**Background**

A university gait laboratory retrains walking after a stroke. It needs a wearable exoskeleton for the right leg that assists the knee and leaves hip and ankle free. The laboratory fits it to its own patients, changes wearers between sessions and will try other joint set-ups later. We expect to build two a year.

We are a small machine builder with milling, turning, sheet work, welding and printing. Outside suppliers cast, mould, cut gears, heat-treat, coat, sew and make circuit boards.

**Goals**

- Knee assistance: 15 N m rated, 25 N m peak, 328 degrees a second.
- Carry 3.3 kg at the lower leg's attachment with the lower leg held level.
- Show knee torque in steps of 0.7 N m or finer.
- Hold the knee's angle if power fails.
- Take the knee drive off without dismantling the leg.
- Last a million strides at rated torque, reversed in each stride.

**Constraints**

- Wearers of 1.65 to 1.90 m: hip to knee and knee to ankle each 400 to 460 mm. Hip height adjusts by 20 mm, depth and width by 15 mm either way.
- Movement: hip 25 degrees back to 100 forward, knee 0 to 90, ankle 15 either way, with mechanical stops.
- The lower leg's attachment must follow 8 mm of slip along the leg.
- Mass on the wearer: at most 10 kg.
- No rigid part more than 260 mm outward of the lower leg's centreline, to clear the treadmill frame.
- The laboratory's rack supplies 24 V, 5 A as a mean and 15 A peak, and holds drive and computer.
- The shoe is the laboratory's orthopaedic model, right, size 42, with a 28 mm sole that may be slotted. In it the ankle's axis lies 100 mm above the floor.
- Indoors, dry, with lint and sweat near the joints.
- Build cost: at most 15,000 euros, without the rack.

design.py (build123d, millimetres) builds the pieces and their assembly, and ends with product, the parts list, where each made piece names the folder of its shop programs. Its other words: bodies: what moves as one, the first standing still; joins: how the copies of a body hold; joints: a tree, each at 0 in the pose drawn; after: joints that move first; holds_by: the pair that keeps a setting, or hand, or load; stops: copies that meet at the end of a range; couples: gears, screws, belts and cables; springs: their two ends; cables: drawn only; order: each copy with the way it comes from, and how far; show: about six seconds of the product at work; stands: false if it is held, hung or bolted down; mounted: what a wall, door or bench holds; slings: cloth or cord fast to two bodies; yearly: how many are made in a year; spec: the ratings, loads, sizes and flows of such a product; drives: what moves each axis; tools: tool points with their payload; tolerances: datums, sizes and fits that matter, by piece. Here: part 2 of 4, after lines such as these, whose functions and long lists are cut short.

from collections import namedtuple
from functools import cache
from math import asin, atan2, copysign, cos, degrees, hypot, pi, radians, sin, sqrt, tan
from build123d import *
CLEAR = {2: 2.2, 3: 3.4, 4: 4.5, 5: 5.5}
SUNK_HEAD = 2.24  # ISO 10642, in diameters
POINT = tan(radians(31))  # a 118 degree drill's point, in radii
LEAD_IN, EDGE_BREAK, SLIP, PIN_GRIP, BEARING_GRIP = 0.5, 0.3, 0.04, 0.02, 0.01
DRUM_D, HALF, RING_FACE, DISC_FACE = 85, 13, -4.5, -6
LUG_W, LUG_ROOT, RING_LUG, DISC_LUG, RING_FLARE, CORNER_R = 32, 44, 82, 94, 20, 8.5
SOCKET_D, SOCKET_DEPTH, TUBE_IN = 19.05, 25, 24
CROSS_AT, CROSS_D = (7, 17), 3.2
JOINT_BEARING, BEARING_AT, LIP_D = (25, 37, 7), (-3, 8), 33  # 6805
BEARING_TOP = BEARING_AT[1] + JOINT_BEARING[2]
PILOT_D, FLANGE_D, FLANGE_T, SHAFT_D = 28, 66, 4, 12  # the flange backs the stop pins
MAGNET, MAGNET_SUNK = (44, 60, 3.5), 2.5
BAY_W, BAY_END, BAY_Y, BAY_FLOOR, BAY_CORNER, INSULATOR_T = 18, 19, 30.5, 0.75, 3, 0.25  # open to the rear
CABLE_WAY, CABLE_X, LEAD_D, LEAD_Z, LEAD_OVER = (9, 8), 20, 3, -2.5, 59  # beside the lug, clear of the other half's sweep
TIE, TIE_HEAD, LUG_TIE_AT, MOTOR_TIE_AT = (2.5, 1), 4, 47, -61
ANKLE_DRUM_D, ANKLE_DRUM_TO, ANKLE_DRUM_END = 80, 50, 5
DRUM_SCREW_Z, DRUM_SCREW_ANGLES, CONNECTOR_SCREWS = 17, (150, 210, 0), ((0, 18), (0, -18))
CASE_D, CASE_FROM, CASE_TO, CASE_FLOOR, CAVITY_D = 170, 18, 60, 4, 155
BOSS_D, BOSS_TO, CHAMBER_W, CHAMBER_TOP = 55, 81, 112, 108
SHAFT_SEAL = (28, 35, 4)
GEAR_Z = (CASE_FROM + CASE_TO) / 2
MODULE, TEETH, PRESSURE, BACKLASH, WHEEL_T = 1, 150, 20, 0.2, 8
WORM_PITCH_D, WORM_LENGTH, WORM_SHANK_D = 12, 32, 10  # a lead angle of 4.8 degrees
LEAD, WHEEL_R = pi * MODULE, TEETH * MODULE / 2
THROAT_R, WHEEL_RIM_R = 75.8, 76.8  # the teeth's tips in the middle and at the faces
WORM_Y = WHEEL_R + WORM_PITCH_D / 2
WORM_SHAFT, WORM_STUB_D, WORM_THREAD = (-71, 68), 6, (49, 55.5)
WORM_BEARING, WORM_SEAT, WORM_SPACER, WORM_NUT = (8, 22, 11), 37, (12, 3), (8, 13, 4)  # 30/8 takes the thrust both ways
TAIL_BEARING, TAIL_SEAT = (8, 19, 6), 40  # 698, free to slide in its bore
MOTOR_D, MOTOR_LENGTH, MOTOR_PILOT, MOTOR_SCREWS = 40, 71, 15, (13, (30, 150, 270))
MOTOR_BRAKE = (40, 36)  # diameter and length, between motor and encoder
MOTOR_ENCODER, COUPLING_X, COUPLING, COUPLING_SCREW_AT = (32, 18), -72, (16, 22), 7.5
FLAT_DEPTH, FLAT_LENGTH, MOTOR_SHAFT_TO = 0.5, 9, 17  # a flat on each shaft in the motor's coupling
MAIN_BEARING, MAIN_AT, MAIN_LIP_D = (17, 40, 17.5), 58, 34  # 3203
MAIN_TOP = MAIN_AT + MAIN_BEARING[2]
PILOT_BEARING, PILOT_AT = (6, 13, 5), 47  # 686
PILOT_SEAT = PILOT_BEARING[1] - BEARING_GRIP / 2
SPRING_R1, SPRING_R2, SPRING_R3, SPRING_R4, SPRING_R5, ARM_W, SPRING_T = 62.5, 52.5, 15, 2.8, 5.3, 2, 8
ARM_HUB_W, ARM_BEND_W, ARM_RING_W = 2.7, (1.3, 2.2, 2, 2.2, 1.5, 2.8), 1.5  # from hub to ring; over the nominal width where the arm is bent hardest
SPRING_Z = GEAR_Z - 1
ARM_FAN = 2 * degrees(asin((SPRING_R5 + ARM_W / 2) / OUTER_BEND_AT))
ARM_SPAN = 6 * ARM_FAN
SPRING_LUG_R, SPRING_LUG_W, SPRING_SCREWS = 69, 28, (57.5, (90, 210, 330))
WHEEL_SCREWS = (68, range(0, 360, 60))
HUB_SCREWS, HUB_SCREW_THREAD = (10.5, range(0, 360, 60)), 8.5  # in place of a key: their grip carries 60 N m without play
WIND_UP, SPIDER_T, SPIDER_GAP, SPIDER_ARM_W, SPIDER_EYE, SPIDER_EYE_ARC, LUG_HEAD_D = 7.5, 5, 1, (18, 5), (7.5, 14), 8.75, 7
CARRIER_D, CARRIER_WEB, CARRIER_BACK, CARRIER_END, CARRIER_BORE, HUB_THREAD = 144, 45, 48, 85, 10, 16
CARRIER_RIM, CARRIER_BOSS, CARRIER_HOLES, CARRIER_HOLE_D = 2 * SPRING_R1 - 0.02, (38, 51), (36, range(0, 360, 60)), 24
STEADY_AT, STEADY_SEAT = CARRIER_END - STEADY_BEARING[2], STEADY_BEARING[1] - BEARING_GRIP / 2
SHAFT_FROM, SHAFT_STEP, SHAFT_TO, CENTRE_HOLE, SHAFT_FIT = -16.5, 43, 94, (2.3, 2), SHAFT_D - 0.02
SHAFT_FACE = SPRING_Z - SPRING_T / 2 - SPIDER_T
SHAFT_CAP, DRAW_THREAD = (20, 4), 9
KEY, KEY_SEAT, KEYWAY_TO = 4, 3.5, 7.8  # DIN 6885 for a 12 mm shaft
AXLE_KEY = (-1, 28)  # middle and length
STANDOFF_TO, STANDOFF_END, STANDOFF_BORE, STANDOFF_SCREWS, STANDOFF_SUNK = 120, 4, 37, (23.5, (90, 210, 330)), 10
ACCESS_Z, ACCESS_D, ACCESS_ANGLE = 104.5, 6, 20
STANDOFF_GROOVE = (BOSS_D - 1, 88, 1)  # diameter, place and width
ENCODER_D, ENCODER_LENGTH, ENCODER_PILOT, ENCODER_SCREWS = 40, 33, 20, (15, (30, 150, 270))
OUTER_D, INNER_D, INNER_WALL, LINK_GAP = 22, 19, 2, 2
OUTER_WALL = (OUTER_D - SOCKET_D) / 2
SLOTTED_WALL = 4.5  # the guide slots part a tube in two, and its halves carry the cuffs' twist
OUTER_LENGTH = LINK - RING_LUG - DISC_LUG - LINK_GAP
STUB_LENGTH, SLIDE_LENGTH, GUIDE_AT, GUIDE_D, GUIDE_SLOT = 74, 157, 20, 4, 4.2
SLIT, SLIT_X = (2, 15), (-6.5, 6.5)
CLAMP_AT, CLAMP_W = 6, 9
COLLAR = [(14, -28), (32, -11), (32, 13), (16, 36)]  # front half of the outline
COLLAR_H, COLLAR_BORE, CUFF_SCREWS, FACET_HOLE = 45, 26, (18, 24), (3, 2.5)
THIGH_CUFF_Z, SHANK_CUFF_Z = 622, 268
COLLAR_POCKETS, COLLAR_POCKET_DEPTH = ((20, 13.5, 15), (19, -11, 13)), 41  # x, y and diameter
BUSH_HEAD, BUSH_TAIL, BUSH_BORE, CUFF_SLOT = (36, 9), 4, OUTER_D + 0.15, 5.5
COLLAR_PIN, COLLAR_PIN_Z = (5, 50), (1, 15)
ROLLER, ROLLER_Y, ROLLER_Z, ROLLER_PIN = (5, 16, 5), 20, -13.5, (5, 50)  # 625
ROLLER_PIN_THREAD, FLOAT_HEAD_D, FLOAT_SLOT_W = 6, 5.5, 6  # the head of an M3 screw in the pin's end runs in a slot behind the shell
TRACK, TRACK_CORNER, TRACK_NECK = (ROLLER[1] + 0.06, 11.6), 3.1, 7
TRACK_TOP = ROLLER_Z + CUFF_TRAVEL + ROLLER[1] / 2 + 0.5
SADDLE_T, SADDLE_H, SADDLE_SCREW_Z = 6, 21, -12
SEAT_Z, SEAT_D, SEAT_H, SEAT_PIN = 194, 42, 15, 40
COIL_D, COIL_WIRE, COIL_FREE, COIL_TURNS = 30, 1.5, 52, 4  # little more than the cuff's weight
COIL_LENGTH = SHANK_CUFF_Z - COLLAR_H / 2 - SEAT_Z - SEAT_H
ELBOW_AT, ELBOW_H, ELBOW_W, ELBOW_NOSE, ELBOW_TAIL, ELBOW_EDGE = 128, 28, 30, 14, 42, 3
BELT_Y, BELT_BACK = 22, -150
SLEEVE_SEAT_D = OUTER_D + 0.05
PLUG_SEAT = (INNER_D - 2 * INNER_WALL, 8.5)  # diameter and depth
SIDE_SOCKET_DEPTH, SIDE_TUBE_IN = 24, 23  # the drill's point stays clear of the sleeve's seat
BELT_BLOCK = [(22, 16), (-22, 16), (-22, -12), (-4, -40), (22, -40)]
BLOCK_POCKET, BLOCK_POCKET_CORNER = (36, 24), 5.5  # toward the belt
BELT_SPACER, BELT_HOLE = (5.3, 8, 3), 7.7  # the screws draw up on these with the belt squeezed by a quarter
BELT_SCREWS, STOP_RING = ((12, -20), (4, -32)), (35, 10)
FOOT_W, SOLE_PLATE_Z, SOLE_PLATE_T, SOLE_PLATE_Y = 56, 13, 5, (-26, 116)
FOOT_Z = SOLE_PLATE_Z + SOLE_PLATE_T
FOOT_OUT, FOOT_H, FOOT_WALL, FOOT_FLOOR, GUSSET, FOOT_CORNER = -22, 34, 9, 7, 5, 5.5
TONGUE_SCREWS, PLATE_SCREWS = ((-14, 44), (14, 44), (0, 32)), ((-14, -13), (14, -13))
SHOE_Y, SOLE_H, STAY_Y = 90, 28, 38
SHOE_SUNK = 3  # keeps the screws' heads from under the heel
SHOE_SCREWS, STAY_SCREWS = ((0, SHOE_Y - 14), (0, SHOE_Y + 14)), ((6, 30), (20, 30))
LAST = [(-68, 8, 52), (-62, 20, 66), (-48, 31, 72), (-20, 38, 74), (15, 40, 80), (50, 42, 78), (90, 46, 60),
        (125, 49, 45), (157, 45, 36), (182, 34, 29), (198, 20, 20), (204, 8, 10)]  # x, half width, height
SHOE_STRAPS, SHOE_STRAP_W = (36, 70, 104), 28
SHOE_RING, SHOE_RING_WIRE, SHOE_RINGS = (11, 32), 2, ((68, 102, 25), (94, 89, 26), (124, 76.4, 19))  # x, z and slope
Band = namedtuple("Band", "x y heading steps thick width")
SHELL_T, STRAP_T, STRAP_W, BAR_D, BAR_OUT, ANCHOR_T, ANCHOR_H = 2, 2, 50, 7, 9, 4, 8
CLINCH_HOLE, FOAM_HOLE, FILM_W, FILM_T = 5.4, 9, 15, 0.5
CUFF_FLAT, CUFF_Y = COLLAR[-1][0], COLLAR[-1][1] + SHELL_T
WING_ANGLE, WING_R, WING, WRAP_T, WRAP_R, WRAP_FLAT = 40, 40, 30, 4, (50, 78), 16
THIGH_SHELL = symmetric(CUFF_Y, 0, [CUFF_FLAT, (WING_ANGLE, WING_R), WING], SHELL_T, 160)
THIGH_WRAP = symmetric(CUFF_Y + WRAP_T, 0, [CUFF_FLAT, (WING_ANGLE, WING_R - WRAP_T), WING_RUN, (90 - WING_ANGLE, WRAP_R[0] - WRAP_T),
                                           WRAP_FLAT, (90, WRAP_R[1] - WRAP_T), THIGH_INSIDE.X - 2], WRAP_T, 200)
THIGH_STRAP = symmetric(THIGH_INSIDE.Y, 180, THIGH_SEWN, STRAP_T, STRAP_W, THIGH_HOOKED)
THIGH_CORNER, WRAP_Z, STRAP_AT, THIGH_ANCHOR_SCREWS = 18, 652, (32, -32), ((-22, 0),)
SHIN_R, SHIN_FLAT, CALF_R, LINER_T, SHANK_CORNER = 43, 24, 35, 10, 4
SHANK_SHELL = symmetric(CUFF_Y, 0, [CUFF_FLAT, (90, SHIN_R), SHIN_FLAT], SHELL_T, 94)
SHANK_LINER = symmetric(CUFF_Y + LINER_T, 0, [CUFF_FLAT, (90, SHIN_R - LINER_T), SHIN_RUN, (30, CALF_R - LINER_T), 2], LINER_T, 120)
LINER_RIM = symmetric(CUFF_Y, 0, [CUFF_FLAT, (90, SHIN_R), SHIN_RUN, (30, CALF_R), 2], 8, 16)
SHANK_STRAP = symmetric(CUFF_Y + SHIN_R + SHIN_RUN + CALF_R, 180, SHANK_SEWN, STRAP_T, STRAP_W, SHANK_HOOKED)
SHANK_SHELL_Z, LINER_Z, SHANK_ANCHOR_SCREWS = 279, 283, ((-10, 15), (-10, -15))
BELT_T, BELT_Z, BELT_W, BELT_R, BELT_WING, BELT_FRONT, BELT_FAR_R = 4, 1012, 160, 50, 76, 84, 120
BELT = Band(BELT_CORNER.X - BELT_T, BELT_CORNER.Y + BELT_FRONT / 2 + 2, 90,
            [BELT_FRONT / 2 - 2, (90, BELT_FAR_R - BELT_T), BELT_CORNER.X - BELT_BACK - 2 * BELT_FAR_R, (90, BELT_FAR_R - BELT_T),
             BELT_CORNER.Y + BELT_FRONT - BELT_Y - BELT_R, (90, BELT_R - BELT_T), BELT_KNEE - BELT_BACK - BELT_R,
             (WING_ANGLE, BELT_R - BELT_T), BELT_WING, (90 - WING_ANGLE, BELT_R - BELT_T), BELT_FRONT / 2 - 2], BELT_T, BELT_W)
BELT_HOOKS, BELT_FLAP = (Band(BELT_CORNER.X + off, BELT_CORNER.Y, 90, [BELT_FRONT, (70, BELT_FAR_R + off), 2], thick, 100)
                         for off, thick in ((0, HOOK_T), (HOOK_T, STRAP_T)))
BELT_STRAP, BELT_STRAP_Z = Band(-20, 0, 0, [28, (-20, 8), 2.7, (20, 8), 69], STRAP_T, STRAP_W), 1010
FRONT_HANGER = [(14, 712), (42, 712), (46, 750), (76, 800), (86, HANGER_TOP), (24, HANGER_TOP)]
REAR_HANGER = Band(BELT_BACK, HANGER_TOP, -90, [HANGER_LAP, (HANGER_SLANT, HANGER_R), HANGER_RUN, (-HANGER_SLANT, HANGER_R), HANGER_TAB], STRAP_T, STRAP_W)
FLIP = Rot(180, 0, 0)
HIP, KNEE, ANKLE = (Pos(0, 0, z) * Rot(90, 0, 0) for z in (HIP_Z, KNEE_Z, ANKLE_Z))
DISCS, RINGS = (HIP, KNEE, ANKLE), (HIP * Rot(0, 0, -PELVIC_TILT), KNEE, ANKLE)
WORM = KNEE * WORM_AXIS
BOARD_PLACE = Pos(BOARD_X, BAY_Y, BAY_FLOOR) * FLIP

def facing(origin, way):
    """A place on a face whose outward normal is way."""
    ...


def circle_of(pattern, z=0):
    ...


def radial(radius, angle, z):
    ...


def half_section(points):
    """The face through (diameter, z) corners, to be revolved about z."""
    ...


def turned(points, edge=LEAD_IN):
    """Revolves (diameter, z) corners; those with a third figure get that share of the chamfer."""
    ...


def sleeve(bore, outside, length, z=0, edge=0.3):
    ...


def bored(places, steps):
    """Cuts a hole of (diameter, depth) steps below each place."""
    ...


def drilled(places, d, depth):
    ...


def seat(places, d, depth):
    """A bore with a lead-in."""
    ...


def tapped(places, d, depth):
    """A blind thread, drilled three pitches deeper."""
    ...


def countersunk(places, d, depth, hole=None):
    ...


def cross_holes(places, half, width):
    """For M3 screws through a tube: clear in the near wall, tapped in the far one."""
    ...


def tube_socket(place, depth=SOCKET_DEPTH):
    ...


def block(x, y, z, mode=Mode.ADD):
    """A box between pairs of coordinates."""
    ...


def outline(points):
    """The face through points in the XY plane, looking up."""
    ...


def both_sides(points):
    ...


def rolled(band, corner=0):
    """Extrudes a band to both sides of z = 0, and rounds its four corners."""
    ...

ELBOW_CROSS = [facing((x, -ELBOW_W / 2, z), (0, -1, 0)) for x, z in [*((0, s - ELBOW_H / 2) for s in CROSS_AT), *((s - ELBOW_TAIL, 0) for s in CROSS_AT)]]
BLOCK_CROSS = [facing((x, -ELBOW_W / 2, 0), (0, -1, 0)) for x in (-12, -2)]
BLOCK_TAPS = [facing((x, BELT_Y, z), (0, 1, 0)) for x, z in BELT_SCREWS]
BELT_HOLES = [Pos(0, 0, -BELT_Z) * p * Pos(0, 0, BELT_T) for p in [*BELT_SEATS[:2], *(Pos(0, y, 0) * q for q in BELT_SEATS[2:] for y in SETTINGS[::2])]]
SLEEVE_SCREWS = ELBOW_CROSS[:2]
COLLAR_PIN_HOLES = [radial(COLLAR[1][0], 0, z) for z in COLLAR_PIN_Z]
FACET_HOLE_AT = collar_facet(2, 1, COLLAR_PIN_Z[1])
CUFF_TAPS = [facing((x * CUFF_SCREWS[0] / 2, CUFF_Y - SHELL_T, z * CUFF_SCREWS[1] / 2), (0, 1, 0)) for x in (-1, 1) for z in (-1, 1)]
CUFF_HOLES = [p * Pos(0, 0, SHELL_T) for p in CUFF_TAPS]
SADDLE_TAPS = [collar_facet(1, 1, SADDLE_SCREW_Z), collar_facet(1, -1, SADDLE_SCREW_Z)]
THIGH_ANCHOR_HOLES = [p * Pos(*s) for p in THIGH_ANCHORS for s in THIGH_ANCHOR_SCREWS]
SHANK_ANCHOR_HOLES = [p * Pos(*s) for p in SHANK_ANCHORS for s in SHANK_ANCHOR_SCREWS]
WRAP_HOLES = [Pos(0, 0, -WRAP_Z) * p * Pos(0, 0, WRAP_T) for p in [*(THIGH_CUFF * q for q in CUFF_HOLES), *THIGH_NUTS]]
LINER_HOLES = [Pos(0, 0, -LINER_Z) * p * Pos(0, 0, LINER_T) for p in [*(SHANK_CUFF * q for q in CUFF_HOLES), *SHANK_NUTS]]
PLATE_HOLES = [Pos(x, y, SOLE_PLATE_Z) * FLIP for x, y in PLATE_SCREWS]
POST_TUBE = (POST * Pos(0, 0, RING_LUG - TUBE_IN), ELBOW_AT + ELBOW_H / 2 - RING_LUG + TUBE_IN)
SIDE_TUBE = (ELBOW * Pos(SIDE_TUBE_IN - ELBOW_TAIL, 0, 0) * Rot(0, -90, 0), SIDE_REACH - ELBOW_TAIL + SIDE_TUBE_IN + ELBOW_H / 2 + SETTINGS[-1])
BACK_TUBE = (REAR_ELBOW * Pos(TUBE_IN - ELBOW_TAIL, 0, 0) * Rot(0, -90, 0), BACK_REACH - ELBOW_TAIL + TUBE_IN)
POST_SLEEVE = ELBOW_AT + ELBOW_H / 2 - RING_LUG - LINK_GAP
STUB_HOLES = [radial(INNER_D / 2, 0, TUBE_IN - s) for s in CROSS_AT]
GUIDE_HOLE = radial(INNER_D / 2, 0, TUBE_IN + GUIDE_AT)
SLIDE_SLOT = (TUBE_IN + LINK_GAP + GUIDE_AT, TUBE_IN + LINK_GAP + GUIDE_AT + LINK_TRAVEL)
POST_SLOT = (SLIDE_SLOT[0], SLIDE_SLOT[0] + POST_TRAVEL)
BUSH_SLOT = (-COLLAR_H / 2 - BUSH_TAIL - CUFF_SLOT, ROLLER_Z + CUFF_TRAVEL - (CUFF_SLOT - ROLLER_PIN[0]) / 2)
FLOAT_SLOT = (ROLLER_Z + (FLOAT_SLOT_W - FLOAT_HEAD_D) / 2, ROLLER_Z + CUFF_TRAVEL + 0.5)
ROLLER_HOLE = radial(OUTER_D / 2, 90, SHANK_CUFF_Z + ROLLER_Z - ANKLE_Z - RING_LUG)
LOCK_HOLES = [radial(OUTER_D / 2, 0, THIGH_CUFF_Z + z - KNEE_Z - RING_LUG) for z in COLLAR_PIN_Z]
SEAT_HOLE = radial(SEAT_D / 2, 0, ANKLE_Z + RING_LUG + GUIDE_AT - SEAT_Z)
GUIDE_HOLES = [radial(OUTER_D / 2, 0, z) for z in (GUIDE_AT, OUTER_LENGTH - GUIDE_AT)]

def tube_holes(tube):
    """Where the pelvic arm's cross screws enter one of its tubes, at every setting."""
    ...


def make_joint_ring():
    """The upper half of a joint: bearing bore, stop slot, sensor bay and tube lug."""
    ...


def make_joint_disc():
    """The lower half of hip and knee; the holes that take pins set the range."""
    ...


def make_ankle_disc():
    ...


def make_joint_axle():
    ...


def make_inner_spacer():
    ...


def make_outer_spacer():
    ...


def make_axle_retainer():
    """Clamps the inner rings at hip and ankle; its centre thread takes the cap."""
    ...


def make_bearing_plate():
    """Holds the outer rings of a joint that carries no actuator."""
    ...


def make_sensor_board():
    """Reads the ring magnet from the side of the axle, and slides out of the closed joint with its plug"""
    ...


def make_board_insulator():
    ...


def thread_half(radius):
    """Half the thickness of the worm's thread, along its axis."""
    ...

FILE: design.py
def shaft_flat(d, start):
    """The seat of a coupling's set screw."""
    block((-d, FLAT_DEPTH - d / 2), (-d, d), (start, start + FLAT_LENGTH), Mode.SUBTRACT)


def make_worm():
    """Single start, right hand, cut on its shaft."""
    tip, root, end, journal = WORM_PITCH_D / 2 + MODULE, WORM_PITCH_D / 2 - 1.25 * MODULE, WORM_LENGTH / 2, WORM_BEARING[0]
    flank = [(r, LEAD / 2 - thread_half(r)) for r in (root, tip + 0.3)]
    groove = half_section([*((2 * r, w) for r, w in flank), *((2 * r, -w) for r, w in flank[::-1])])
    one_turn = Solid.sweep(groove, Wire([Edge.make_helix(LEAD, LEAD, WORM_PITCH_D / 2)]), is_frenet=True)
    neck, tail = 2 * root - 0.5, TAIL_BEARING[0] + BEARING_GRIP / 2
    with BuildPart() as worm:
        Cylinder(tip, WORM_LENGTH, rotation=(0, 0, 45))
        for k in range(-6, 6):
            add(Pos(0, 0, (k - 0.25) * LEAD) * one_turn, mode=Mode.SUBTRACT, clean=False)
        turned([(0, WORM_SHAFT[0]), (journal, WORM_SHAFT[0], 1), (journal, -TAIL_SEAT - 9), (tail, -TAIL_SEAT - 8), (tail, -TAIL_SEAT), (WORM_SHANK_D, -TAIL_SEAT),
                (WORM_SHANK_D, -end - 3), (neck, -end - 1), (neck, end + 1), (WORM_SHANK_D, end + 3), (WORM_SHANK_D, WORM_SEAT), (journal, WORM_SEAT),
                (journal, WORM_THREAD[1], 1), (WORM_STUB_D, WORM_THREAD[1]), (WORM_STUB_D, WORM_SHAFT[1], 1), (0, WORM_SHAFT[1])])
        shaft_flat(journal, WORM_SHAFT[0])
    return worm.part


def gap_edge(radius, off, side):
    """The angle from a gap's middle to which the worm's thread sweeps it, at a radius of the wheel and off its middle plane."""
    reach = []
    for turn in (radians(k / 10) for k in range(-120, 121)):
        below = WORM_Y - radius * cos(turn)
        flank = LEAD * atan2(off, below) / (2 * pi) + side * (thread_half(hypot(off, below)) + BACKLASH / 2)
        reach.append(side * (turn + (flank - radius * sin(turn)) / WHEEL_R))
    return side * degrees(max(reach))


def tooth_outline(off):
    """The wheel's teeth in one plane; toward the faces, roots and tips rise round the worm."""
    root = WORM_Y - sqrt((WORM_PITCH_D / 2 + 1.25 * MODULE) ** 2 - off ** 2)
    tip = THROAT_R + (WHEEL_RIM_R - THROAT_R) * (2 * off / WHEEL_T) ** 2
    flanks = {side: [(r, gap_edge(r, off, side)) for r in (root, (root + tip) / 2, tip)] for side in (-1, 1)}

    def flank(gap, side):
        return [Vector(r, 0, GEAR_Z + off).rotate(Axis.Z, (gap - 0.5) * 360 / TEETH + angle) for r, angle in flanks[side]]

    edges = []
    for k in range(TEETH):
        rise, fall = flank(k, 1), flank(k + 1, -1)[::-1]
        edges += [Edge.make_spline(rise), Edge.make_line(rise[2], fall[0]), Edge.make_spline(fall), Edge.make_line(fall[2], flank(k + 1, 1)[0])]
    return Wire(edges)


def lugged_plan(play, root_r, tip_r):
    """The spring's rim with its three lugs."""
    with BuildSketch(mode=Mode.PRIVATE) as plan:
        with Locations(*circle_of((SPRING_R1, SPRING_SCREWS[1]))):
            Rectangle(SPRING_LUG_W, SPRING_LUG_W + 2 * play)
        Circle(SPRING_LUG_R + play, mode=Mode.INTERSECT)
        Circle(SPRING_R1 + play)
        corners = [v for v in plan.vertices() if abs(v.Y) > 1]
        fillet([v for v in corners if hypot(v.X, v.Y) < SPRING_R1 + 1], root_r)
        fillet([v for v in plan.vertices() if hypot(v.X, v.Y) > SPRING_LUG_R - 1], tip_r)
    return plan.sketch


def make_worm_wheel():
    """The throated wheel of the bought worm set, which its maker supplies as a ring, notched and drilled."""
    low, high = GEAR_Z - WHEEL_T / 2, GEAR_Z + WHEEL_T / 2
    with BuildPart() as wheel:
        add(Solid.make_loft([tooth_outline(k * WHEEL_T / 4) for k in range(-2, 3)]))
        extrude(Pos(0, 0, low) * lugged_plan(0, 2.6, 2.2), WHEEL_T, mode=Mode.SUBTRACT)
        drilled(circle_of(WHEEL_SCREWS, high), CLEAR[3], WHEEL_T)
    return wheel.part


def tangent_line(first, second):
    """Touches two circles of (centre, radius); it passes a positive radius on the left, a negative one on the right."""
    span = second[0] - first[0]
    left = span.normalized().rotate(Axis.Z, 90 + degrees(asin((second[1] - first[1]) / span.length)))
    return Edge.make_line(*(centre + left * radius for centre, radius in (first, second)))


def arm_section():
    """One arm of the spring: six bends, each of its own width, and legs that taper from one to the next."""
    radii = (SPRING_R5 + ARM_W / 2, -SPRING_R4 - ARM_W / 2) * 3
    centres = [Vector(abs(r) / sin(radians(ARM_FAN / 2)), 0).rotate(Axis.Z, -(k + 0.5) * ARM_FAN) for k, r in enumerate(radii)]
    edges, ends = [], []
    for side in (1, -1):
        hub = Vector(SPRING_R3 - 1, side * ARM_HUB_W / 2)
        ring = Vector(SPRING_R2 + 1, side * ARM_RING_W / 2).rotate(Axis.Z, -ARM_SPAN)
        circles = [(hub, 0), *((c, r + side * w / 2) for c, r, w in zip(centres, radii, ARM_BEND_W)), (ring, 0)]
        legs = [tangent_line(a, b) for a, b in zip(circles, circles[1:])]
        edges += [*legs, *(Edge.make_tangent_arc(a @ 1, a % 1, b @ 0) for a, b in zip(legs, legs[1:]))]
        ends.append((hub, ring))
    face = Face(Wire.combine([*edges, *(Edge.make_line(*end) for end in zip(*ends))])[0])
    return face if face.normal_at().Z > 0 else -face


def make_torsion_spring():
    """Three serpentine arms between hub and ring."""
    rim = lugged_plan(-0.1, 2.3, 2.6)
    with BuildPart() as spring:
        with BuildSketch(Plane.XY.offset(SPRING_Z - SPRING_T / 2)) as plan:
            add(rim)
            Circle(SPRING_R2, mode=Mode.SUBTRACT)
            Circle(SPRING_R3)
            for angle in SPRING_SCREWS[1]:
                add(Rot(0, 0, angle + ARM_SPAN) * arm_section())
            for radius, blend in ((SPRING_R3, 8), (SPRING_R2, 6)):
                fillet([v for v in plan.vertices() if abs(hypot(v.X, v.Y) - radius) < 0.01 and abs(v.Y) > 0.01], blend)
        extrude(amount=SPRING_T)
        seat([Pos(0, 0, SPRING_Z - SPRING_T / 2) * FLIP], SHAFT_D, SPRING_T)
        drilled(circle_of(SPRING_SCREWS, CASE_TO) + circle_of(HUB_SCREWS, CASE_TO), CLEAR[4], CASE_TO)
    return spring.part


def make_stop_spider():
    """Its eyes meet the heads of the spring's lug screws at the drive's peak torque, and carry what comes on top"""
    radius, angles = SPRING_SCREWS
    arc = WIND_UP - degrees((SPIDER_EYE[0] - LUG_HEAD_D) / 2 / radius)
    with BuildPart() as spider:
        with BuildSketch(Plane.XY.offset(SHAFT_FACE)) as plan:
            Circle(SPRING_R3 + 1)
            for angle in angles:
                add(Rot(0, 0, angle - 90) * outline(both_sides([(SPIDER_ARM_W[0] / 2, 0), (SPIDER_ARM_W[1] / 2, radius)])))
                SlotArc(Edge.make_circle(radius, start_angle=angle - SPIDER_EYE_ARC, end_angle=angle + SPIDER_EYE_ARC), SPIDER_EYE[1])
            roots = [v for v in plan.vertices() if hypot(v.X, v.Y) < radius and min(abs(Vector(v).rotate(Axis.Z, -a).Y) for a in angles) < 7.4]
            fillet(roots, 3.2)
            for angle in angles:
                SlotArc(Edge.make_circle(radius, start_angle=angle - arc, end_angle=angle + arc), SPIDER_EYE[0], mode=Mode.SUBTRACT)
        extrude(amount=SPIDER_T - SPIDER_GAP)
        turned([(0, SHAFT_FACE), (2 * SPRING_R3, SHAFT_FACE), (2 * SPRING_R3, SHAFT_FACE + SPIDER_T), (0, SHAFT_FACE + SPIDER_T)])
        drilled([Pos(0, 0, CASE_TO)], SHAFT_D, CASE_TO)
        drilled(circle_of(HUB_SCREWS, CASE_TO), CLEAR[4], CASE_TO)
    return spider.part


def make_wheel_carrier():
    """The spring's ring lies on the raised land, whose rim centres the wheel. The output shaft runs in a bearing at each end of the hub."""
    land, ledge, rim, hub = SPRING_Z + SPRING_T / 2, GEAR_Z + WHEEL_T / 2, CARRIER_RIM, MAIN_BEARING[0] + BEARING_GRIP
    pilot_floor = PILOT_AT + PILOT_BEARING[2]
    with BuildPart() as carrier:
        turned([(PILOT_SEAT, PILOT_AT, 0.6), (2 * SPRING_R3, PILOT_AT), (2 * SPRING_R3, CARRIER_WEB), (2 * SPRING_R2, CARRIER_WEB), (2 * SPRING_R2, land),
                (rim, land, 0.6), (rim, ledge), (CARRIER_D, ledge), (CARRIER_D, CARRIER_BACK, 1), (CARRIER_BOSS[0], CARRIER_BACK), CARRIER_BOSS,
                (22, CARRIER_BOSS[1]), (22, MAIN_AT), (hub, MAIN_AT), (hub, MAIN_TOP - 2.5), (HUB_THREAD, MAIN_TOP - 2),
                (HUB_THREAD, CARRIER_END, 1.6), (STEADY_SEAT, CARRIER_END, 0.6), (STEADY_SEAT, STEADY_AT), (CARRIER_BORE, STEADY_AT),
                (CARRIER_BORE, pilot_floor), (PILOT_SEAT, pilot_floor)])
        drilled(circle_of(SPRING_SCREWS, CARRIER_BACK), 4, WHEEL_T)
        drilled(circle_of(WHEEL_SCREWS, CARRIER_BACK), 3, WHEEL_T)
        drilled(circle_of(CARRIER_HOLES, CARRIER_BACK), CARRIER_HOLE_D, WHEEL_T)
    return carrier.part


def key_plane(key):
    return Plane((KEY_SEAT, 0, key[0]), (0, 0, 1), (1, 0, 0))


def make_output_shaft():
    """The spring's hub is screwed to its collar, on which the seal runs; the keyed end plugs into the knee's axle."""
    d, collar, thin = SHAFT_FIT, SHAFT_SEAL[0], PILOT_BEARING[0] - 0.01
    with BuildPart() as shaft:
        turned([(0, SHAFT_FROM), (d, SHAFT_FROM, 2), (d, BEARING_TOP), (collar, BEARING_TOP, 1), (collar, SHAFT_FACE, 0.6), (d, SHAFT_FACE), (d, SHAFT_STEP, 1),
                (8, SHAFT_STEP), (8, PILOT_AT - 0.5), (thin, PILOT_AT - 0.5), (thin, SHAFT_TO, 1), (CENTRE_HOLE[0], SHAFT_TO), (0, SHAFT_TO - CENTRE_HOLE[1])])
        with BuildSketch(key_plane(AXLE_KEY)):
            SlotOverall(AXLE_KEY[1], KEY)
        extrude(amount=KEY, mode=Mode.SUBTRACT)
        tapped(circle_of(HUB_SCREWS, SHAFT_FACE), 4, HUB_SCREW_THREAD)
        tapped([Pos(0, 0, SHAFT_FROM) * FLIP], 5, DRAW_THREAD)
    return shaft.part


def make_encoder_standoff():
    """Its spigot holds the main bearing; the side hole reaches the coupling's screw."""
    spigot, roof = MAIN_BEARING[1] - 0.08, STANDOFF_TO - STANDOFF_END
    with BuildPart() as standoff:
        turned([(STANDOFF_BORE, MAIN_TOP + 0.1), (spigot, MAIN_TOP + 0.1, 0.6), (spigot, BOSS_TO), (BOSS_D, BOSS_TO, 1), (BOSS_D, STANDOFF_TO, 1),
                (ENCODER_PILOT, STANDOFF_TO, 1), (ENCODER_PILOT, roof), (STANDOFF_BORE, roof)])
        d, z, width = STANDOFF_GROOVE
        revolve(half_section([(d, z), (BOSS_D, z), (BOSS_D, z + width), (d, z + width)]), Axis.Z, mode=Mode.SUBTRACT)
        bored(circle_of(STANDOFF_SCREWS, STANDOFF_TO), [(6, 0), (6, STANDOFF_SUNK), (CLEAR[3], STANDOFF_SUNK), (CLEAR[3], STANDOFF_TO - BOSS_TO)])
        drilled(circle_of(ENCODER_SCREWS, STANDOFF_TO), CLEAR[3], STANDOFF_END)
        drilled([radial(BOSS_D / 2, ACCESS_ANGLE, ACCESS_Z)], ACCESS_D, BOSS_D / 2)
    return standoff.part


# ======== Links and pelvic arm
def tube(d, wall, length):
    turned([(d - 2 * wall, 0), (d, 0), (d, length), (d - 2 * wall, length)])


def wall_slot(angle, ends, width, aside=0):
    """A slot through one wall of a tube, between two centres."""
    with BuildSketch(Plane((0, 0, sum(ends) / 2), (0, 0, 1), Vector(1, 0).rotate(Axis.Z, angle)), mode=Mode.PRIVATE) as slot, Locations((0, aside)):
        SlotCenterToCenter(abs(ends[1] - ends[0]), width)
    extrude(slot.sketch, OUTER_D, mode=Mode.SUBTRACT)


def clamp_slits(end):
    """Part a tube's end into four fingers, which a band clamp presses on the tube inside."""
    for angle in (90, 270):
        for x in SLIT_X:
            wall_slot(angle, (end - SLIT[1], end + SLIT[1]), SLIT[0], x)


def make_outer_tube():
    """Clamped at each end; cross pins take the twist."""
    with BuildPart() as outer:
        tube(OUTER_D, OUTER_WALL, OUTER_LENGTH)
        for end in (0, OUTER_LENGTH):
            clamp_slits(end)
        drilled([ROLLER_HOLE], ROLLER_PIN[0] - PIN_GRIP, OUTER_D)  # for the shank's floating cuff
        drilled(LOCK_HOLES, COLLAR_PIN[0], OUTER_D)  # for the thigh's cuff
        drilled(GUIDE_HOLES, GUIDE_D, OUTER_D)
    return outer.part


def make_stub_tube():
    with BuildPart() as stub:
        tube(INNER_D, INNER_WALL, STUB_LENGTH)
        drilled(STUB_HOLES, CROSS_D, INNER_D)
        drilled([GUIDE_HOLE], GUIDE_D, INNER_D)
    return stub.part


def make_slide_tube():
    with BuildPart() as slide:
        tube(INNER_D, SLOTTED_WALL, SLIDE_LENGTH)
        drilled(STUB_HOLES, CROSS_D, INNER_D)
        for angle in (0, 180):
            wall_slot(angle, SLIDE_SLOT, GUIDE_SLOT)
    return slide.part


def pelvic_tube(which, wall=INNER_WALL):
    with BuildPart() as part:
        tube(INNER_D, wall, which[1])
        drilled(tube_holes(which), CROSS_D, INNER_D)
    return part.part


def make_post_tube():
    """Of the slide tubes' stock; its top is drilled out for the end plug."""
    d, depth = PLUG_SEAT
    with BuildPart() as post:
        add(pelvic_tube(POST_TUBE, SLOTTED_WALL))
        bored([Pos(0, 0, POST_TUBE[1])], [(d, 0), (d, depth), (0, depth + POINT * d / 2)])
        for angle in (0, 180):
            wall_slot(angle, POST_SLOT, GUIDE_SLOT)
    return post.part


def make_side_tube():
    return pelvic_tube(SIDE_TUBE)


def make_back_tube():
    return pelvic_tube(BACK_TUBE)


def make_post_sleeve():
    """The outer half of the telescope that sets the hip's height."""
    with BuildPart() as part:
        tube(OUTER_D, OUTER_WALL, POST_SLEEVE)
        clamp_slits(0)
        drilled(GUIDE_HOLES[:1], GUIDE_D, OUTER_D)
    return part.part


def elbow_block(bore, socket_depth):
    block((-ELBOW_TAIL, ELBOW_NOSE), (-ELBOW_W / 2, ELBOW_W / 2), (-ELBOW_H / 2, ELBOW_H / 2))
    seat([Pos(0, 0, -ELBOW_H / 2) * FLIP], bore, ELBOW_H)
    tube_socket(facing((-ELBOW_TAIL, 0, 0), (-1, 0, 0)), socket_depth)


def make_post_elbow():
    """The post's sleeve is bonded in its bore, and secured by two set screws."""
    with BuildPart() as elbow:
        elbow_block(SLEEVE_SEAT_D, SIDE_SOCKET_DEPTH)
        chamfer(elbow.edges().filter_by(Axis.Z).group_by(Axis.X)[-1], ELBOW_EDGE)
        drilled(SLEEVE_SCREWS, 4, ELBOW_W / 2)
        cross_holes(ELBOW_CROSS[2:], ELBOW_W / 2, ELBOW_W)
    return elbow.part


def make_pelvic_elbow():
    """The side tube slides through it; the back tube ends in its socket."""
    with BuildPart() as elbow:
        elbow_block(SOCKET_D, SOCKET_DEPTH)
        chamfer(elbow.edges().filter_by(Axis.Z).group_by(Axis.X)[-1], ELBOW_EDGE)
        cross_holes(ELBOW_CROSS, ELBOW_W / 2, ELBOW_W)
    return elbow.part


def make_belt_block():
    with BuildPart() as part:
        with BuildSketch(Plane.XZ.offset(-BELT_Y)) as side:
            add(outline(BELT_BLOCK))
            fillet(side.vertices(), 3)
        extrude(amount=BELT_Y + ELBOW_W / 2)
        with BuildSketch(Plane.XZ.offset(-BELT_Y)):
            RectangleRounded(*BLOCK_POCKET, BLOCK_POCKET_CORNER)
        extrude(amount=BELT_Y - ELBOW_W / 2, mode=Mode.SUBTRACT)
        seat([facing((BELT_BLOCK[0][0], 0, 0), (1, 0, 0))], SOCKET_D, 2 * BELT_BLOCK[0][0])
        cross_holes(BLOCK_CROSS, ELBOW_W / 2, ELBOW_W)
        tapped(BLOCK_TAPS, 5, 9)
    return part.part


def make_belt_plate():
    """Spreads the screws' load inside the belt"""
    with BuildPart() as plate:
        with BuildSketch() as side:
            add(outline(BELT_BLOCK))
            fillet(side.vertices(), 6)
            with Locations(*BELT_SCREWS):
                Circle(CLEAR[5] / 2, mode=Mode.SUBTRACT)
        extrude(amount=SHELL_T)
    return plate.part


def make_stop_ring():
    """Keeps a wearer's hip depth: the side tube is pushed home to it before the cross screws go in."""
    with BuildPart() as ring:
        sleeve(INNER_D + 0.2, *STOP_RING, edge=1)
        drilled([radial(STOP_RING[0] / 2, 0, STOP_RING[1] / 2)], 4, STOP_RING[0] / 2)
    return ring.part


# ======== Cuffs
def make_cuff_collar():
    """Pinned to the thigh's tube. On the shank it floats, and two rollers in its tracks take the drive's force and twist."""
    with BuildPart() as collar:
        extrude(outline(both_sides(COLLAR)), COLLAR_H / 2, both=True)
        chamfer(collar.edges().group_by(Axis.Z)[-1], 1)
        seat([Pos(0, 0, COLLAR_H / 2)], COLLAR_BORE, COLLAR_H)
        for x, y, d in COLLAR_POCKETS:
            drilled([Pos(side * x, y, -COLLAR_H / 2) * FLIP for side in (-1, 1)], d, COLLAR_POCKET_DEPTH)
        tapped(CUFF_TAPS, 4, 7.5)
        tapped(SADDLE_TAPS, 4, 7.5)
        with BuildSketch(Plane.XY.offset(TRACK_TOP)):
            Rectangle(TRACK_NECK, 2 * ROLLER_Y)
            with Locations((0, -ROLLER_Y), (0, ROLLER_Y)):
                RectangleRounded(*TRACK, TRACK_CORNER)
        extrude(amount=-COLLAR_H, mode=Mode.SUBTRACT)
        with BuildSketch(Plane.XZ.offset(-ROLLER_Y)), Locations((0, sum(FLOAT_SLOT) / 2)):
            SlotCenterToCenter(FLOAT_SLOT[1] - FLOAT_SLOT[0], FLOAT_SLOT_W, rotation=90)
        extrude(amount=ROLLER_Y - COLLAR[-1][1], mode=Mode.SUBTRACT)
        drilled(COLLAR_PIN_HOLES, COLLAR_PIN[0], 2 * COLLAR[1][0])
        drilled([FACET_HOLE_AT], *FACET_HOLE)
    return collar.part

def make_collar_bush():
    """Its slots are open below, to pass over the roller pin; their ends stop the shank cuff on its way down."""
    top, tail, bore = COLLAR_H / 2, -COLLAR_H / 2 - BUSH_TAIL, BUSH_BORE
    head, high = BUSH_HEAD
    with BuildPart() as bush:
        turned([(bore, tail, 0.6), (COLLAR_BORE + 0.04, tail, 1), (COLLAR_BORE + 0.04, top), (head, top, 1), (head, top + high / 2, 1),
                (head - 3, top + high / 2), (head - 3, top + high, 2), (bore, top + high, 1)])
        drilled(COLLAR_PIN_HOLES, COLLAR_PIN[0], 2 * COLLAR[1][0])
        for angle in (90, 270):
            wall_slot(angle, BUSH_SLOT, CUFF_SLOT)
    return bush.part


def make_cuff_bracket():
    """Embraces the shank's collar and props the shell on both sides."""
    low = -COLLAR_H / 2
    side, back = COLLAR[1][0] + SADDLE_T, COLLAR[0][1] - SADDLE_T
    with BuildPart() as bracket:
        with BuildSketch(Plane.XY.offset(low)) as plan:
            add(outline(both_sides([(16, back), (side, -13), (side, 15), (side - 3, 27), (side + 2, 32), (side + 2, 50)])))
            fillet(plan.vertices(), 3)
        extrude(amount=SADDLE_H)
        with BuildSketch(Plane.YZ.offset(COLLAR[1][0])), Locations((1, low + SADDLE_H)):
            Trapezoid(20, 13, 68, align=(Align.CENTER, Align.MIN))
        extrude(amount=SADDLE_T)
        with BuildSketch(Plane.YZ), Locations((41, low + SADDLE_H)):
            Trapezoid(18, 10, 75, align=(Align.CENTER, Align.MIN))
        extrude(amount=side + 1, both=True)
        with BuildSketch():
            add(outline(both_sides(COLLAR)))
            with Locations((0, CUFF_Y - SHELL_T)):
                RectangleRounded(2 * (CUFF_FLAT + SHIN_R + SHELL_T), 3 * SHIN_R, SHIN_R + SHELL_T, align=(Align.CENTER, Align.MIN))
            offset(amount=0.1, kind=Kind.INTERSECTION)
            with Locations((0, CUFF_Y)):
                Rectangle(2 * CUFF_FLAT + 6, 12)
        extrude(amount=COLLAR_H, both=True, mode=Mode.SUBTRACT)
        countersunk([p * Pos(0, 0, SADDLE_T) for p in SADDLE_TAPS], 4, SADDLE_T)
        drilled([facing((side + 3, y, SADDLE_SCREW_Z), (1, 0, 0)) for y in (21, 36)], 3, 12)
    return bracket.part


def make_spring_seat():
    with BuildPart() as part:
        turned([(OUTER_D + 0.2, 0, 1), (SEAT_D, 0, 6), (SEAT_D, SEAT_H, 4), (COLLAR_BORE, SEAT_H), (COLLAR_BORE, SEAT_H + BUSH_TAIL, 0.6), (OUTER_D + 0.2, SEAT_H + BUSH_TAIL)])
        drilled([SEAT_HOLE], GUIDE_D, SEAT_D)
    return part.part


def make_cuff_spring():
    with BuildPart() as spring:
        tube(COIL_D, COIL_WIRE, COIL_LENGTH)
    return spring.part


def make_thigh_shell():
    with BuildPart() as shell:
        rolled(THIGH_SHELL, THIGH_CORNER)
        drilled(CUFF_HOLES, CLEAR[4], SHELL_T)
        drilled(THIGH_ANCHOR_HOLES, CLINCH_HOLE, SHELL_T)
    return shell.part


def make_shank_shell():
    with BuildPart() as shell:
        rolled(SHANK_SHELL, SHANK_CORNER)
        drilled([Pos(0, 0, SHANK_CUFF_Z - SHANK_SHELL_Z) * p for p in CUFF_HOLES], CLEAR[4], SHELL_T)
        drilled(SHANK_ANCHOR_HOLES, CLINCH_HOLE, SHELL_T)
    return shell.part


def strap_bar():
    """A rib along the shell's edge, and two ears with the bar that the strap turns round."""
    inside, outside = STRAP_W / 2 + 1, STRAP_W / 2 + 5
    block((-3, 1), (-outside, outside), (0, ANCHOR_H))
    for side in (-1, 1):
        block((-3, BAR_OUT + 5), (side * inside, side * outside), (0, ANCHOR_H))
        block((2, BAR_OUT + 5), (side * inside, side * outside), (-1, 0))
    with Locations((BAR_OUT, 0, STRAP_T + BAR_D / 2 - SHELL_T)):
        Cylinder(BAR_D / 2, 2 * inside, rotation=(90, 0, 0))


def make_thigh_anchor():
    with BuildPart() as anchor:
        with BuildSketch() as plan:
            add(outline([(1, -30), (1, 30), (-3, 30), (-32, 0), (-3, -30)]))
            fillet(plan.vertices().sort_by(Axis.X)[0], 6)
        extrude(amount=ANCHOR_T)
        strap_bar()
        drilled([Pos(x, y, ANCHOR_T) for x, y in THIGH_ANCHOR_SCREWS], CLEAR[4], ANCHOR_T)
    return anchor.part


def make_shank_anchor():
    with BuildPart() as anchor:
        with BuildSketch():
            with Locations((-2.5, 0)):
                RectangleRounded(7, SHANK_SHELL.width - 6, 2)
            with Locations(*((x + 2, y) for x, y in SHANK_ANCHOR_SCREWS)):
                SlotOverall(15, 11)
        extrude(amount=ANCHOR_T)
        strap_bar()
        drilled([Pos(x, y, ANCHOR_T) for x, y in SHANK_ANCHOR_SCREWS], CLEAR[4], ANCHOR_T)
    return anchor.part


def soft_band(band):
    with BuildPart() as part:
        rolled(band)
    return part.part


def make_thigh_wrap():
    with BuildPart() as wrap:
        rolled(THIGH_WRAP)
        drilled(WRAP_HOLES, FOAM_HOLE, WRAP_T)
    return wrap.part


def make_thigh_strap():
    return soft_band(THIGH_STRAP)


def make_shank_liner():
    with BuildPart() as liner:
        rolled(SHANK_LINER)
        drilled(LINER_HOLES, FOAM_HOLE, LINER_T)
    return liner.part


def make_liner_rim():
    return soft_band(LINER_RIM)


def make_shank_strap():
    return soft_band(SHANK_STRAP)


def make_rear_hanger():
    return soft_band(REAR_HANGER)


DRUM_STRAP, DRUM_STRAP_Z, BUCKLE_ANGLE = Band(0, -ANKLE_DRUM_D / 2, 0, [(358, ANKLE_DRUM_D / 2)], STRAP_T, 15), 31, 65


def make_drum_strap():
    return soft_band(DRUM_STRAP)


def make_belt():
    with BuildPart() as belt:
        rolled(BELT)
        drilled(BELT_HOLES, BELT_HOLE, BELT_T)
    return belt.part


def webbing(points):
    with BuildPart() as part:
        with BuildSketch() as plan:
            add(outline(points))
            fillet(plan.vertices(), 6)
        extrude(amount=STRAP_T)
    return part.part


def make_front_hanger():
    return webbing(FRONT_HANGER)


def make_belt_flap():
    """Sewn to one end of the belt, it hooks onto the other over 190, and lets the belt out by 120."""
    return soft_band(BELT_FLAP)


def make_belt_strap():
    """Hooks down over the front hanger, so that this can't peel off."""
    return soft_band(BELT_STRAP)


def make_belt_tail():
    """A spare hanger, which hangs loose while only one leg is worn."""
    return webbing([(-STRAP_W / 2, 0), (STRAP_W / 2, 0), (STRAP_W / 2, -150), (-STRAP_W / 2, -165)])


# ======== Foot
def make_foot_bracket():
    back, top = -DISC_FACE, FOOT_Z + FOOT_H
    with BuildPart() as bracket:
        with BuildSketch(Plane.YZ):
            add(outline([(FOOT_OUT, FOOT_Z), (back, FOOT_Z), (back, top), (back - FOOT_WALL, top), (FOOT_OUT, FOOT_Z + FOOT_FLOOR + 3)]))
        extrude(amount=FOOT_W / 2, both=True)
        with BuildSketch(Plane.XY.offset(FOOT_Z + FOOT_FLOOR)), Locations((0, back - FOOT_WALL)):
            RectangleRounded(FOOT_W - 2 * GUSSET, FOOT_W, FOOT_CORNER, align=(Align.CENTER, Align.MAX))
        extrude(amount=FOOT_H, mode=Mode.SUBTRACT)
        drilled([facing((x, back, z), (0, 1, 0)) for x, z in TONGUE_SCREWS], 5, FOOT_WALL)
        drilled([Pos(x, y, FOOT_Z + FOOT_FLOOR) for x, y in PLATE_SCREWS], 5, FOOT_FLOOR)
    return bracket.part


def make_sole_plate():
    with BuildPart() as plate:
        with BuildSketch(Plane.XY.offset(SOLE_PLATE_Z)), Locations((0, sum(SOLE_PLATE_Y) / 2)):
            RectangleRounded(FOOT_W + 4, SOLE_PLATE_Y[1] - SOLE_PLATE_Y[0], 3)
        extrude(amount=SOLE_PLATE_T)
        countersunk(PLATE_HOLES, 5, SOLE_PLATE_T)
        drilled([Pos(x, y, FOOT_Z) for x, y in SHOE_SCREWS], 5, SOLE_PLATE_T)
        drilled([Pos(x, y, FOOT_Z) for x, y in STAY_SCREWS], 4, SOLE_PLATE_T)
    return plate.part


def make_shoe_stay():
    """The forked stay that steadies the shoe's outer side."""
    with BuildPart() as stay:
        with BuildSketch(Plane.XZ.offset(-STAY_Y - ANCHOR_T)) as side:
            add(outline([(0, 0), (30, 0), (46, 10), (78, 0), (82, 10), (58, 24), (76, 48), (67, 54), (42, 28), (0, 12)]))
            fillet(side.vertices().filter_by_position(Axis.X, 35, 90), 3)
        extrude(amount=ANCHOR_T)
        block((0, 26), (STAY_Y - 14, STAY_Y), (0, ANCHOR_T))
        drilled([Pos(x, y, ANCHOR_T) for x, y in STAY_SCREWS], CLEAR[4], ANCHOR_T)
    return stay.part


def last(rows, grow, sink=0):
    """The shoe's form, lofted through arches that stand on the sole."""
    arches = []
    for x, half, high in rows:
        turns = [radians(a) for a in (0, 8, 25, 45, 68, 90, 112, 135, 155, 172, 180)]
        points = [Vector(x, SHOE_Y + (half + grow) * copysign(abs(cos(t)) ** 0.8, cos(t)), SOLE_H - sink + (high + grow + sink) * round(sin(t), 9) ** 0.8) for t in turns]
        arches.append(Wire([Edge.make_spline(points, parameters=list(range(len(turns)))), Edge.make_line(points[-1], points[0])]))
    return Solid.make_loft(arches)


def make_shoe_upper():
    with BuildPart() as upper:
        add(last(LAST, 3, 2))
        with Locations(*(Pos(x, SHOE_Y, SOLE_H) * Rot(0, 22, 0) for x in SHOE_STRAPS)):
            straps = Box(SHOE_STRAP_W, 140, 220, mode=Mode.PRIVATE)
        add(Part() + straps.solids() & upper.part, mode=Mode.REPLACE)
        block((-100, 300), (0, 200), (0, SOLE_H + 6), Mode.SUBTRACT)
        add(last(LAST, 0))
        add(last(LAST[1:-1], -4, 1), mode=Mode.SUBTRACT)
        with BuildSketch(Plane.XY.offset(SOLE_H + 30)), Locations((-6, SHOE_Y)):
            Ellipse(50, 29)
        extrude(amount=80, mode=Mode.SUBTRACT)
    return upper.part


def make_shoe_ring():
    """The wire loop that a strap of the shoe turns through."""
    with BuildPart() as ring:
        with BuildSketch(mode=Mode.PRIVATE) as loop:
            RectangleRounded(*SHOE_RING, 3)
        path = loop.wire()
        with BuildSketch(Plane(path @ 0, z_dir=path % 0)):
            Circle(SHOE_RING_WIRE / 2)
        sweep(path=path)
    return ring.part


def make_shoe_sole():
    """Slotted through the heel for the sole plate."""
    welt = [(LAST[0][0] - 5, 0), *((x + copysign(2, x), half + 5) for x, half, _ in LAST[1:-1]), (LAST[-1][0] + 6, 0)]
    with BuildPart() as sole:
        with BuildSketch():
            with BuildLine():
                Spline(*((x, SHOE_Y - y) for x, y in welt), *((x, SHOE_Y + y) for x, y in welt[-2:0:-1]), periodic=True)
            make_face()
        extrude(amount=SOLE_H)
        fillet(sole.edges().group_by(Axis.Z)[-1], 3)
        with BuildSketch(Plane.XZ):
            add(outline([(140, 0), (180, 5), (220, 15), (220, 0)]))
            add(outline([(36, 0), (38, 8), (70, 7), (100, 0)]))
        extrude(amount=-2 * SHOE_Y, mode=Mode.SUBTRACT)
        block((-FOOT_W / 2 - 2.2, FOOT_W / 2 + 2.2), (0, SOLE_PLATE_Y[1] + 0.5), (SOLE_PLATE_Z, FOOT_Z), Mode.SUBTRACT)
        block((-1, 84), (0, STAY_Y + ANCHOR_T), (FOOT_Z - 1, SOLE_H), Mode.SUBTRACT)
        drilled([Pos(x, y, SOLE_H) for x, y in SHOE_SCREWS], 5 * SUNK_HEAD, SHOE_SUNK)
        countersunk([Pos(x, y, SOLE_H - SHOE_SUNK) for x, y in SHOE_SCREWS], 5, 14)
    return sole.part


# ======== Bought parts
def hex_socket(top, across, depth):
    with BuildSketch(Plane.XY.offset(top), mode=Mode.PRIVATE) as socket:
        RegularPolygon(across / 2, 6, major_radius=False)
    extrude(socket.sketch, -depth, mode=Mode.SUBTRACT)


@cache
def make_screw(standard, d, length):
    tip = [(0, -length), (0.76 * d, -length), (d, 0.12 * d - length)]
    cap = {2: 3.8, 3: 5.5, 4: 7, 5: 8.5}[d]
    head, key = {
        "ISO4762": ([(d, 0), (cap, 0), (cap, 0.9 * d), (0.9 * cap, d)], {2: 1.5, 3: 2.5, 4: 3, 5: 4}),
        "ISO7380": ([(d, 0), (1.9 * d, 0), (1.9 * d, 0.08 * d), (1.6 * d, 0.33 * d), (0.9 * d, 0.55 * d)], {3: 2, 4: 2.5, 5: 3}),
        "ISO10642": ([(d, (1 - SUNK_HEAD) * d / 2), (SUNK_HEAD * d, 0)], {3: 2, 4: 2.5, 5: 3}),
        "ISO4026": ([(d, 0)], {3: 1.5, 4: 2, 5: 2.5}),
    }[standard]
    with BuildPart() as screw:
        turned([*tip, *head, (0, head[-1][1])])
        hex_socket(head[-1][1], key[d], 0.4 * d)
    return screw.part


@cache
def make_pin(d, length):
    with BuildPart() as pin:
        turned([(0, 0), (d, 0, 1), (d, length, 1), (0, length)], d / 10)
    return pin.part


def make_roller_pin():
    with BuildPart() as pin:
        add(make_pin(*ROLLER_PIN))
        tapped([FLIP], 3, ROLLER_PIN_THREAD)
    return pin.part


def make_spring_pin(length, d=GUIDE_D):
    with BuildPart() as pin:
        sleeve(0.6 * d, d, length, edge=0.2)
    return pin.part


@cache
def make_ring(bore, outside, width):
    with BuildPart() as ring:
        sleeve(bore, outside, width, edge=0.2)
    return ring.part


def inner_ring(bore, outside, width):
    return make_ring(bore, bore + 0.32 * (outside - bore), width)


def outer_ring(bore, outside, width):
    return make_ring(bore + 0.32 * (outside - bore) + 0.2, outside, width)


def make_key(length):
    with BuildPart() as key:
        with BuildSketch():
            SlotOverall(length, KEY)
        extrude(amount=KEY)
    return key.part


def make_thin_nut(d, across, high):
    corner, edge = 1.17 * across, 0.19 * high
    with BuildPart() as nut:
        turned([(d, 0), (across, 0), (corner, edge), (corner, high - edge), (across, high), (d, high)])
        with BuildSketch():
            RegularPolygon(across / 2, 6, major_radius=False)
        extrude(amount=high, mode=Mode.INTERSECT)
    return nut.part


def make_shaft_seal():
    bore, outside, width = SHAFT_SEAL
    with BuildPart() as seal:
        turned([(bore + 1.5, 0), (outside, 0), (outside, width), (outside - 2.5, width), (outside - 2.5, 1.5), (bore + 3, 1.5), (bore + 1.5, width - 0.5), (bore, width - 0.5),
                (bore, width - 1)])
    return seal.part


def make_strap_buckle():
    with BuildPart() as buckle:
        with BuildSketch():
            RectangleRounded(24, DRUM_STRAP.width + 5, 3)
            with GridLocations(10, 0, 2, 1):
                Rectangle(5, DRUM_STRAP.width, mode=Mode.SUBTRACT)
        extrude(amount=3)
    return buckle.part


def coupling_screws(*radii):
    return [radial(r, 0, side * COUPLING_SCREW_AT) for side, r in zip((-1, 1), radii)]


def make_coupling(low_bore, high_bore):
    d, end = COUPLING[0], COUPLING[1] / 2
    with BuildPart() as coupling:
        turned([(low_bore, -end), (d, -end, 1), (d, -4), (d - 2, -4), (d - 2, 4), (d, 4), (d, end, 1), (high_bore, end), (high_bore, 1), (9, 1), (9, -1), (low_bore, -1)])
        drilled(coupling_screws(d / 2, d / 2), 3, d / 2)
    return coupling.part


def make_knee_motor():
    with BuildPart() as motor:
        turned([(6.1, 2), (MOTOR_PILOT - SLIP, 2), (MOTOR_PILOT - SLIP, 0), (MOTOR_D, 0, 1), (MOTOR_D, -MOTOR_LENGTH, 2), (6.1, -MOTOR_LENGTH)])
        drilled(circle_of(MOTOR_SCREWS), 3, 6)
        for x in (-5, 5):
            block((x - 1.4, x + 1.4), (-MOTOR_D / 2 - 5, -MOTOR_D / 2 + 2), (4 - MOTOR_LENGTH, 5 - MOTOR_LENGTH))
    return motor.part


def make_motor_rotor():
    """Runs through the brake to the encoder"""
    tail = 1 - MOTOR_LENGTH - MOTOR_BRAKE[1]
    with BuildPart() as rotor:
        turned([(0, tail), (6, tail), (6, MOTOR_SHAFT_TO, 1), (0, MOTOR_SHAFT_TO)])
        shaft_flat(6, MOTOR_SHAFT_TO - FLAT_LENGTH)
    return rotor.part


def make_motor_brake():
    """Its springs grip the rotor when current fails"""
    d, end = MOTOR_BRAKE[0], -MOTOR_LENGTH - MOTOR_BRAKE[1]
    with BuildPart() as brake:
        turned([(6.1, -MOTOR_LENGTH), (d, -MOTOR_LENGTH, 1), (d, end, 1), (6.1, end)])
    return brake.part


def make_motor_encoder():
    d, face = MOTOR_ENCODER[0], -MOTOR_LENGTH - MOTOR_BRAKE[1]
    end = face - MOTOR_ENCODER[1]
    with BuildPart() as encoder:
        turned([(0, face), (d, face), (d, end, 3), (0, end)])
        block((-8, 8), (-MOTOR_D / 2, 0), (end + 3, end + 11))
    return encoder.part


def make_output_encoder():
    with BuildPart() as encoder:
        turned([(6.1, -3), (ENCODER_PILOT - SLIP, -3), (ENCODER_PILOT - SLIP, 0), (ENCODER_D, 0, 1), (ENCODER_D, ENCODER_LENGTH, 4), (0, ENCODER_LENGTH), (0, 16), (6.1, 16)])
        drilled(circle_of(ENCODER_SCREWS, 6), 3, 6)
        block((4, ENCODER_D), (-7, 7), (ENCODER_LENGTH - 8, ENCODER_LENGTH), Mode.SUBTRACT)
    return encoder.part


def make_band_clamp():
    """A worm-drive band; the screw's housing lies toward +x."""
    worm = Pos(OUTER_D / 2 + 4.5, 0, 0) * Rot(90, 0, 0)
    with BuildPart() as clamp:
        Cylinder(OUTER_D / 2 + 0.8, CLAMP_W)
        with PolarLocations(OUTER_D / 2 + 0.8, 20, 45, 285):
            Box(0.7, 1.2, 5, mode=Mode.SUBTRACT)
        block((OUTER_D / 2 - 2, OUTER_D / 2 + 4.5), (-7, 7), (-CLAMP_W / 2, CLAMP_W / 2))
        with Locations(worm):
            Cylinder(CLAMP_W / 2 - 0.2, 14)
        with BuildSketch(Plane(worm)):
            RegularPolygon(3.5, 6, major_radius=False)
        extrude(amount=13)
        Hole(OUTER_D / 2)
    return clamp.part


def cable_tie(bundle):
    """Drawn tight round a bundle's section, with its head toward -x."""
    back = bundle.bounding_box().min.X
    with BuildPart() as tie:
        with BuildSketch():
            add(bundle)
            offset(amount=TIE[1])
            with Locations((back, 0)):
                Rectangle(TIE_HEAD, TIE_HEAD, align=(Align.MAX, Align.CENTER))
            add(bundle, mode=Mode.SUBTRACT)
        extrude(amount=TIE[0])
    return tie.part


def make_lug_tie():
    x = LUG_W / 2 + 0.45
    return cable_tie(outline([(-x, -HALF), (x, -HALF), (x + LEAD_D, LEAD_Z - 1), (x + LEAD_D, LEAD_Z + 1), (x, HALF), (-x, HALF)]))


def make_motor_tie():
    with BuildSketch() as bundle:
        Circle(MOTOR_D / 2)
        add(outline(both_sides([(15, -13), (7, -MOTOR_D / 2 - 2.2)])))
    return cable_tie(bundle.sketch)


def make_clinch_nut():
    with BuildPart() as nut:
        turned([(4, -0.9), (CLINCH_HOLE, -0.9), (CLINCH_HOLE, 0), (7.9, 0), (7.9, 2), (4, 2)])
    return nut.part


def make_tube_plug():
    bore = PLUG_SEAT[0]
    ribs = [corner for z in (-8, -5.5, -3) for corner in ((bore - 1.5, z), (bore + 0.4, z + 1), (bore + 0.4, z + 1.5), (bore - 1.5, z + 1.5))]
    with BuildPart() as plug:
        turned([(0, 0), (bore - 3.5, 0), (bore - 3.5, -8), *ribs, (bore - 1.5, 0), (INNER_D, 0), (INNER_D, 1.5, 2), (0, 1.5)])
    return plug.part


def make_tether_connector():
    with BuildPart() as connector:
        block((-22, 22), (-13, 13), (0, 16))
        fillet(connector.edges().filter_by(Axis.X).group_by(Axis.Z)[-1], 3)
        with BuildSketch():
            SlotOverall(48, 12, rotation=90)
        extrude(amount=2)
        drilled([Pos(x, y, 2) for x, y in CONNECTOR_SCREWS], CLEAR[4], 2)
    return connector.part


def make_tether_plug():
    with BuildPart() as plug:
        block((0, 44), (-22, 22), (0, 16))
        chamfer(plug.edges().filter_by(Axis.Z).group_by(Axis.X)[0], 6)
        block((44, 50), (-17, 17), (4, 12))
    return plug.part


PLUG_AT, BUNDLE_Y, BUNDLE_Z, TAPE, TAPE_AT = Vector(400, -40, 0), -58, 100, (17, 19, 44), (88, 170)

if __name__ == "__main__":
    ring, disc, axle, board = make_joint_ring(), make_joint_disc(), make_joint_axle(), make_sensor_board()
    inner_spacer, outer_spacer, retainer, plate = make_inner_spacer(), make_outer_spacer(), make_axle_retainer(), make_bearing_plate()
    outer, stub, slide, clamp = make_outer_tube(), make_stub_tube(), make_slide_tube(), make_band_clamp()
    collar, bush, belt_block, belt_plate = make_cuff_collar(), make_collar_bush(), make_belt_block(), make_belt_plate()
    thigh_anchor, shank_anchor, thigh_strap = make_thigh_anchor(), make_shank_anchor(), make_thigh_strap()
    worm_tail, axle_back = WORM * FLIP * Pos(0, 0, TAIL_SEAT), KNEE * Pos(0, 0, -HALF - FLANGE_T) * FLIP
    assembly = Compound(children=[
        *[at * ring for at in RINGS],  # Joint ring
        *[at * disc for at in (HIP, KNEE)],  # Joint disc
        ANKLE * make_ankle_disc(),  # Ankle disc-1
        *[at * axle for at in DISCS],  # Joint axle
        *[at * Pos(0, 0, z) * inner_ring(*JOINT_BEARING) for at in DISCS for z in BEARING_AT],  # Joint bearing inner
        *[at * Pos(0, 0, z) * outer_ring(*JOINT_BEARING) for at in DISCS for z in BEARING_AT],  # Joint bearing outer
        *[at * inner_spacer for at in DISCS],  # Inner spacer
        *[at * outer_spacer for at in DISCS],  # Outer spacer
        *[at * retainer for at in (HIP, ANKLE)],  # Axle retainer
        *[at * plate for at in RINGS[::2]],  # Bearing plate
        *[at * Pos(0, 0, DISC_FACE - MAGNET_SUNK) * make_ring(*MAGNET) for at in DISCS],  # Encoder magnet
        *[at * BOARD_PLACE * make_board_insulator() for at in RINGS],  # Board insulator
        *[at * BOARD_PLACE * Pos(0, 0, INSULATOR_T) * board for at in RINGS],  # Sensor board
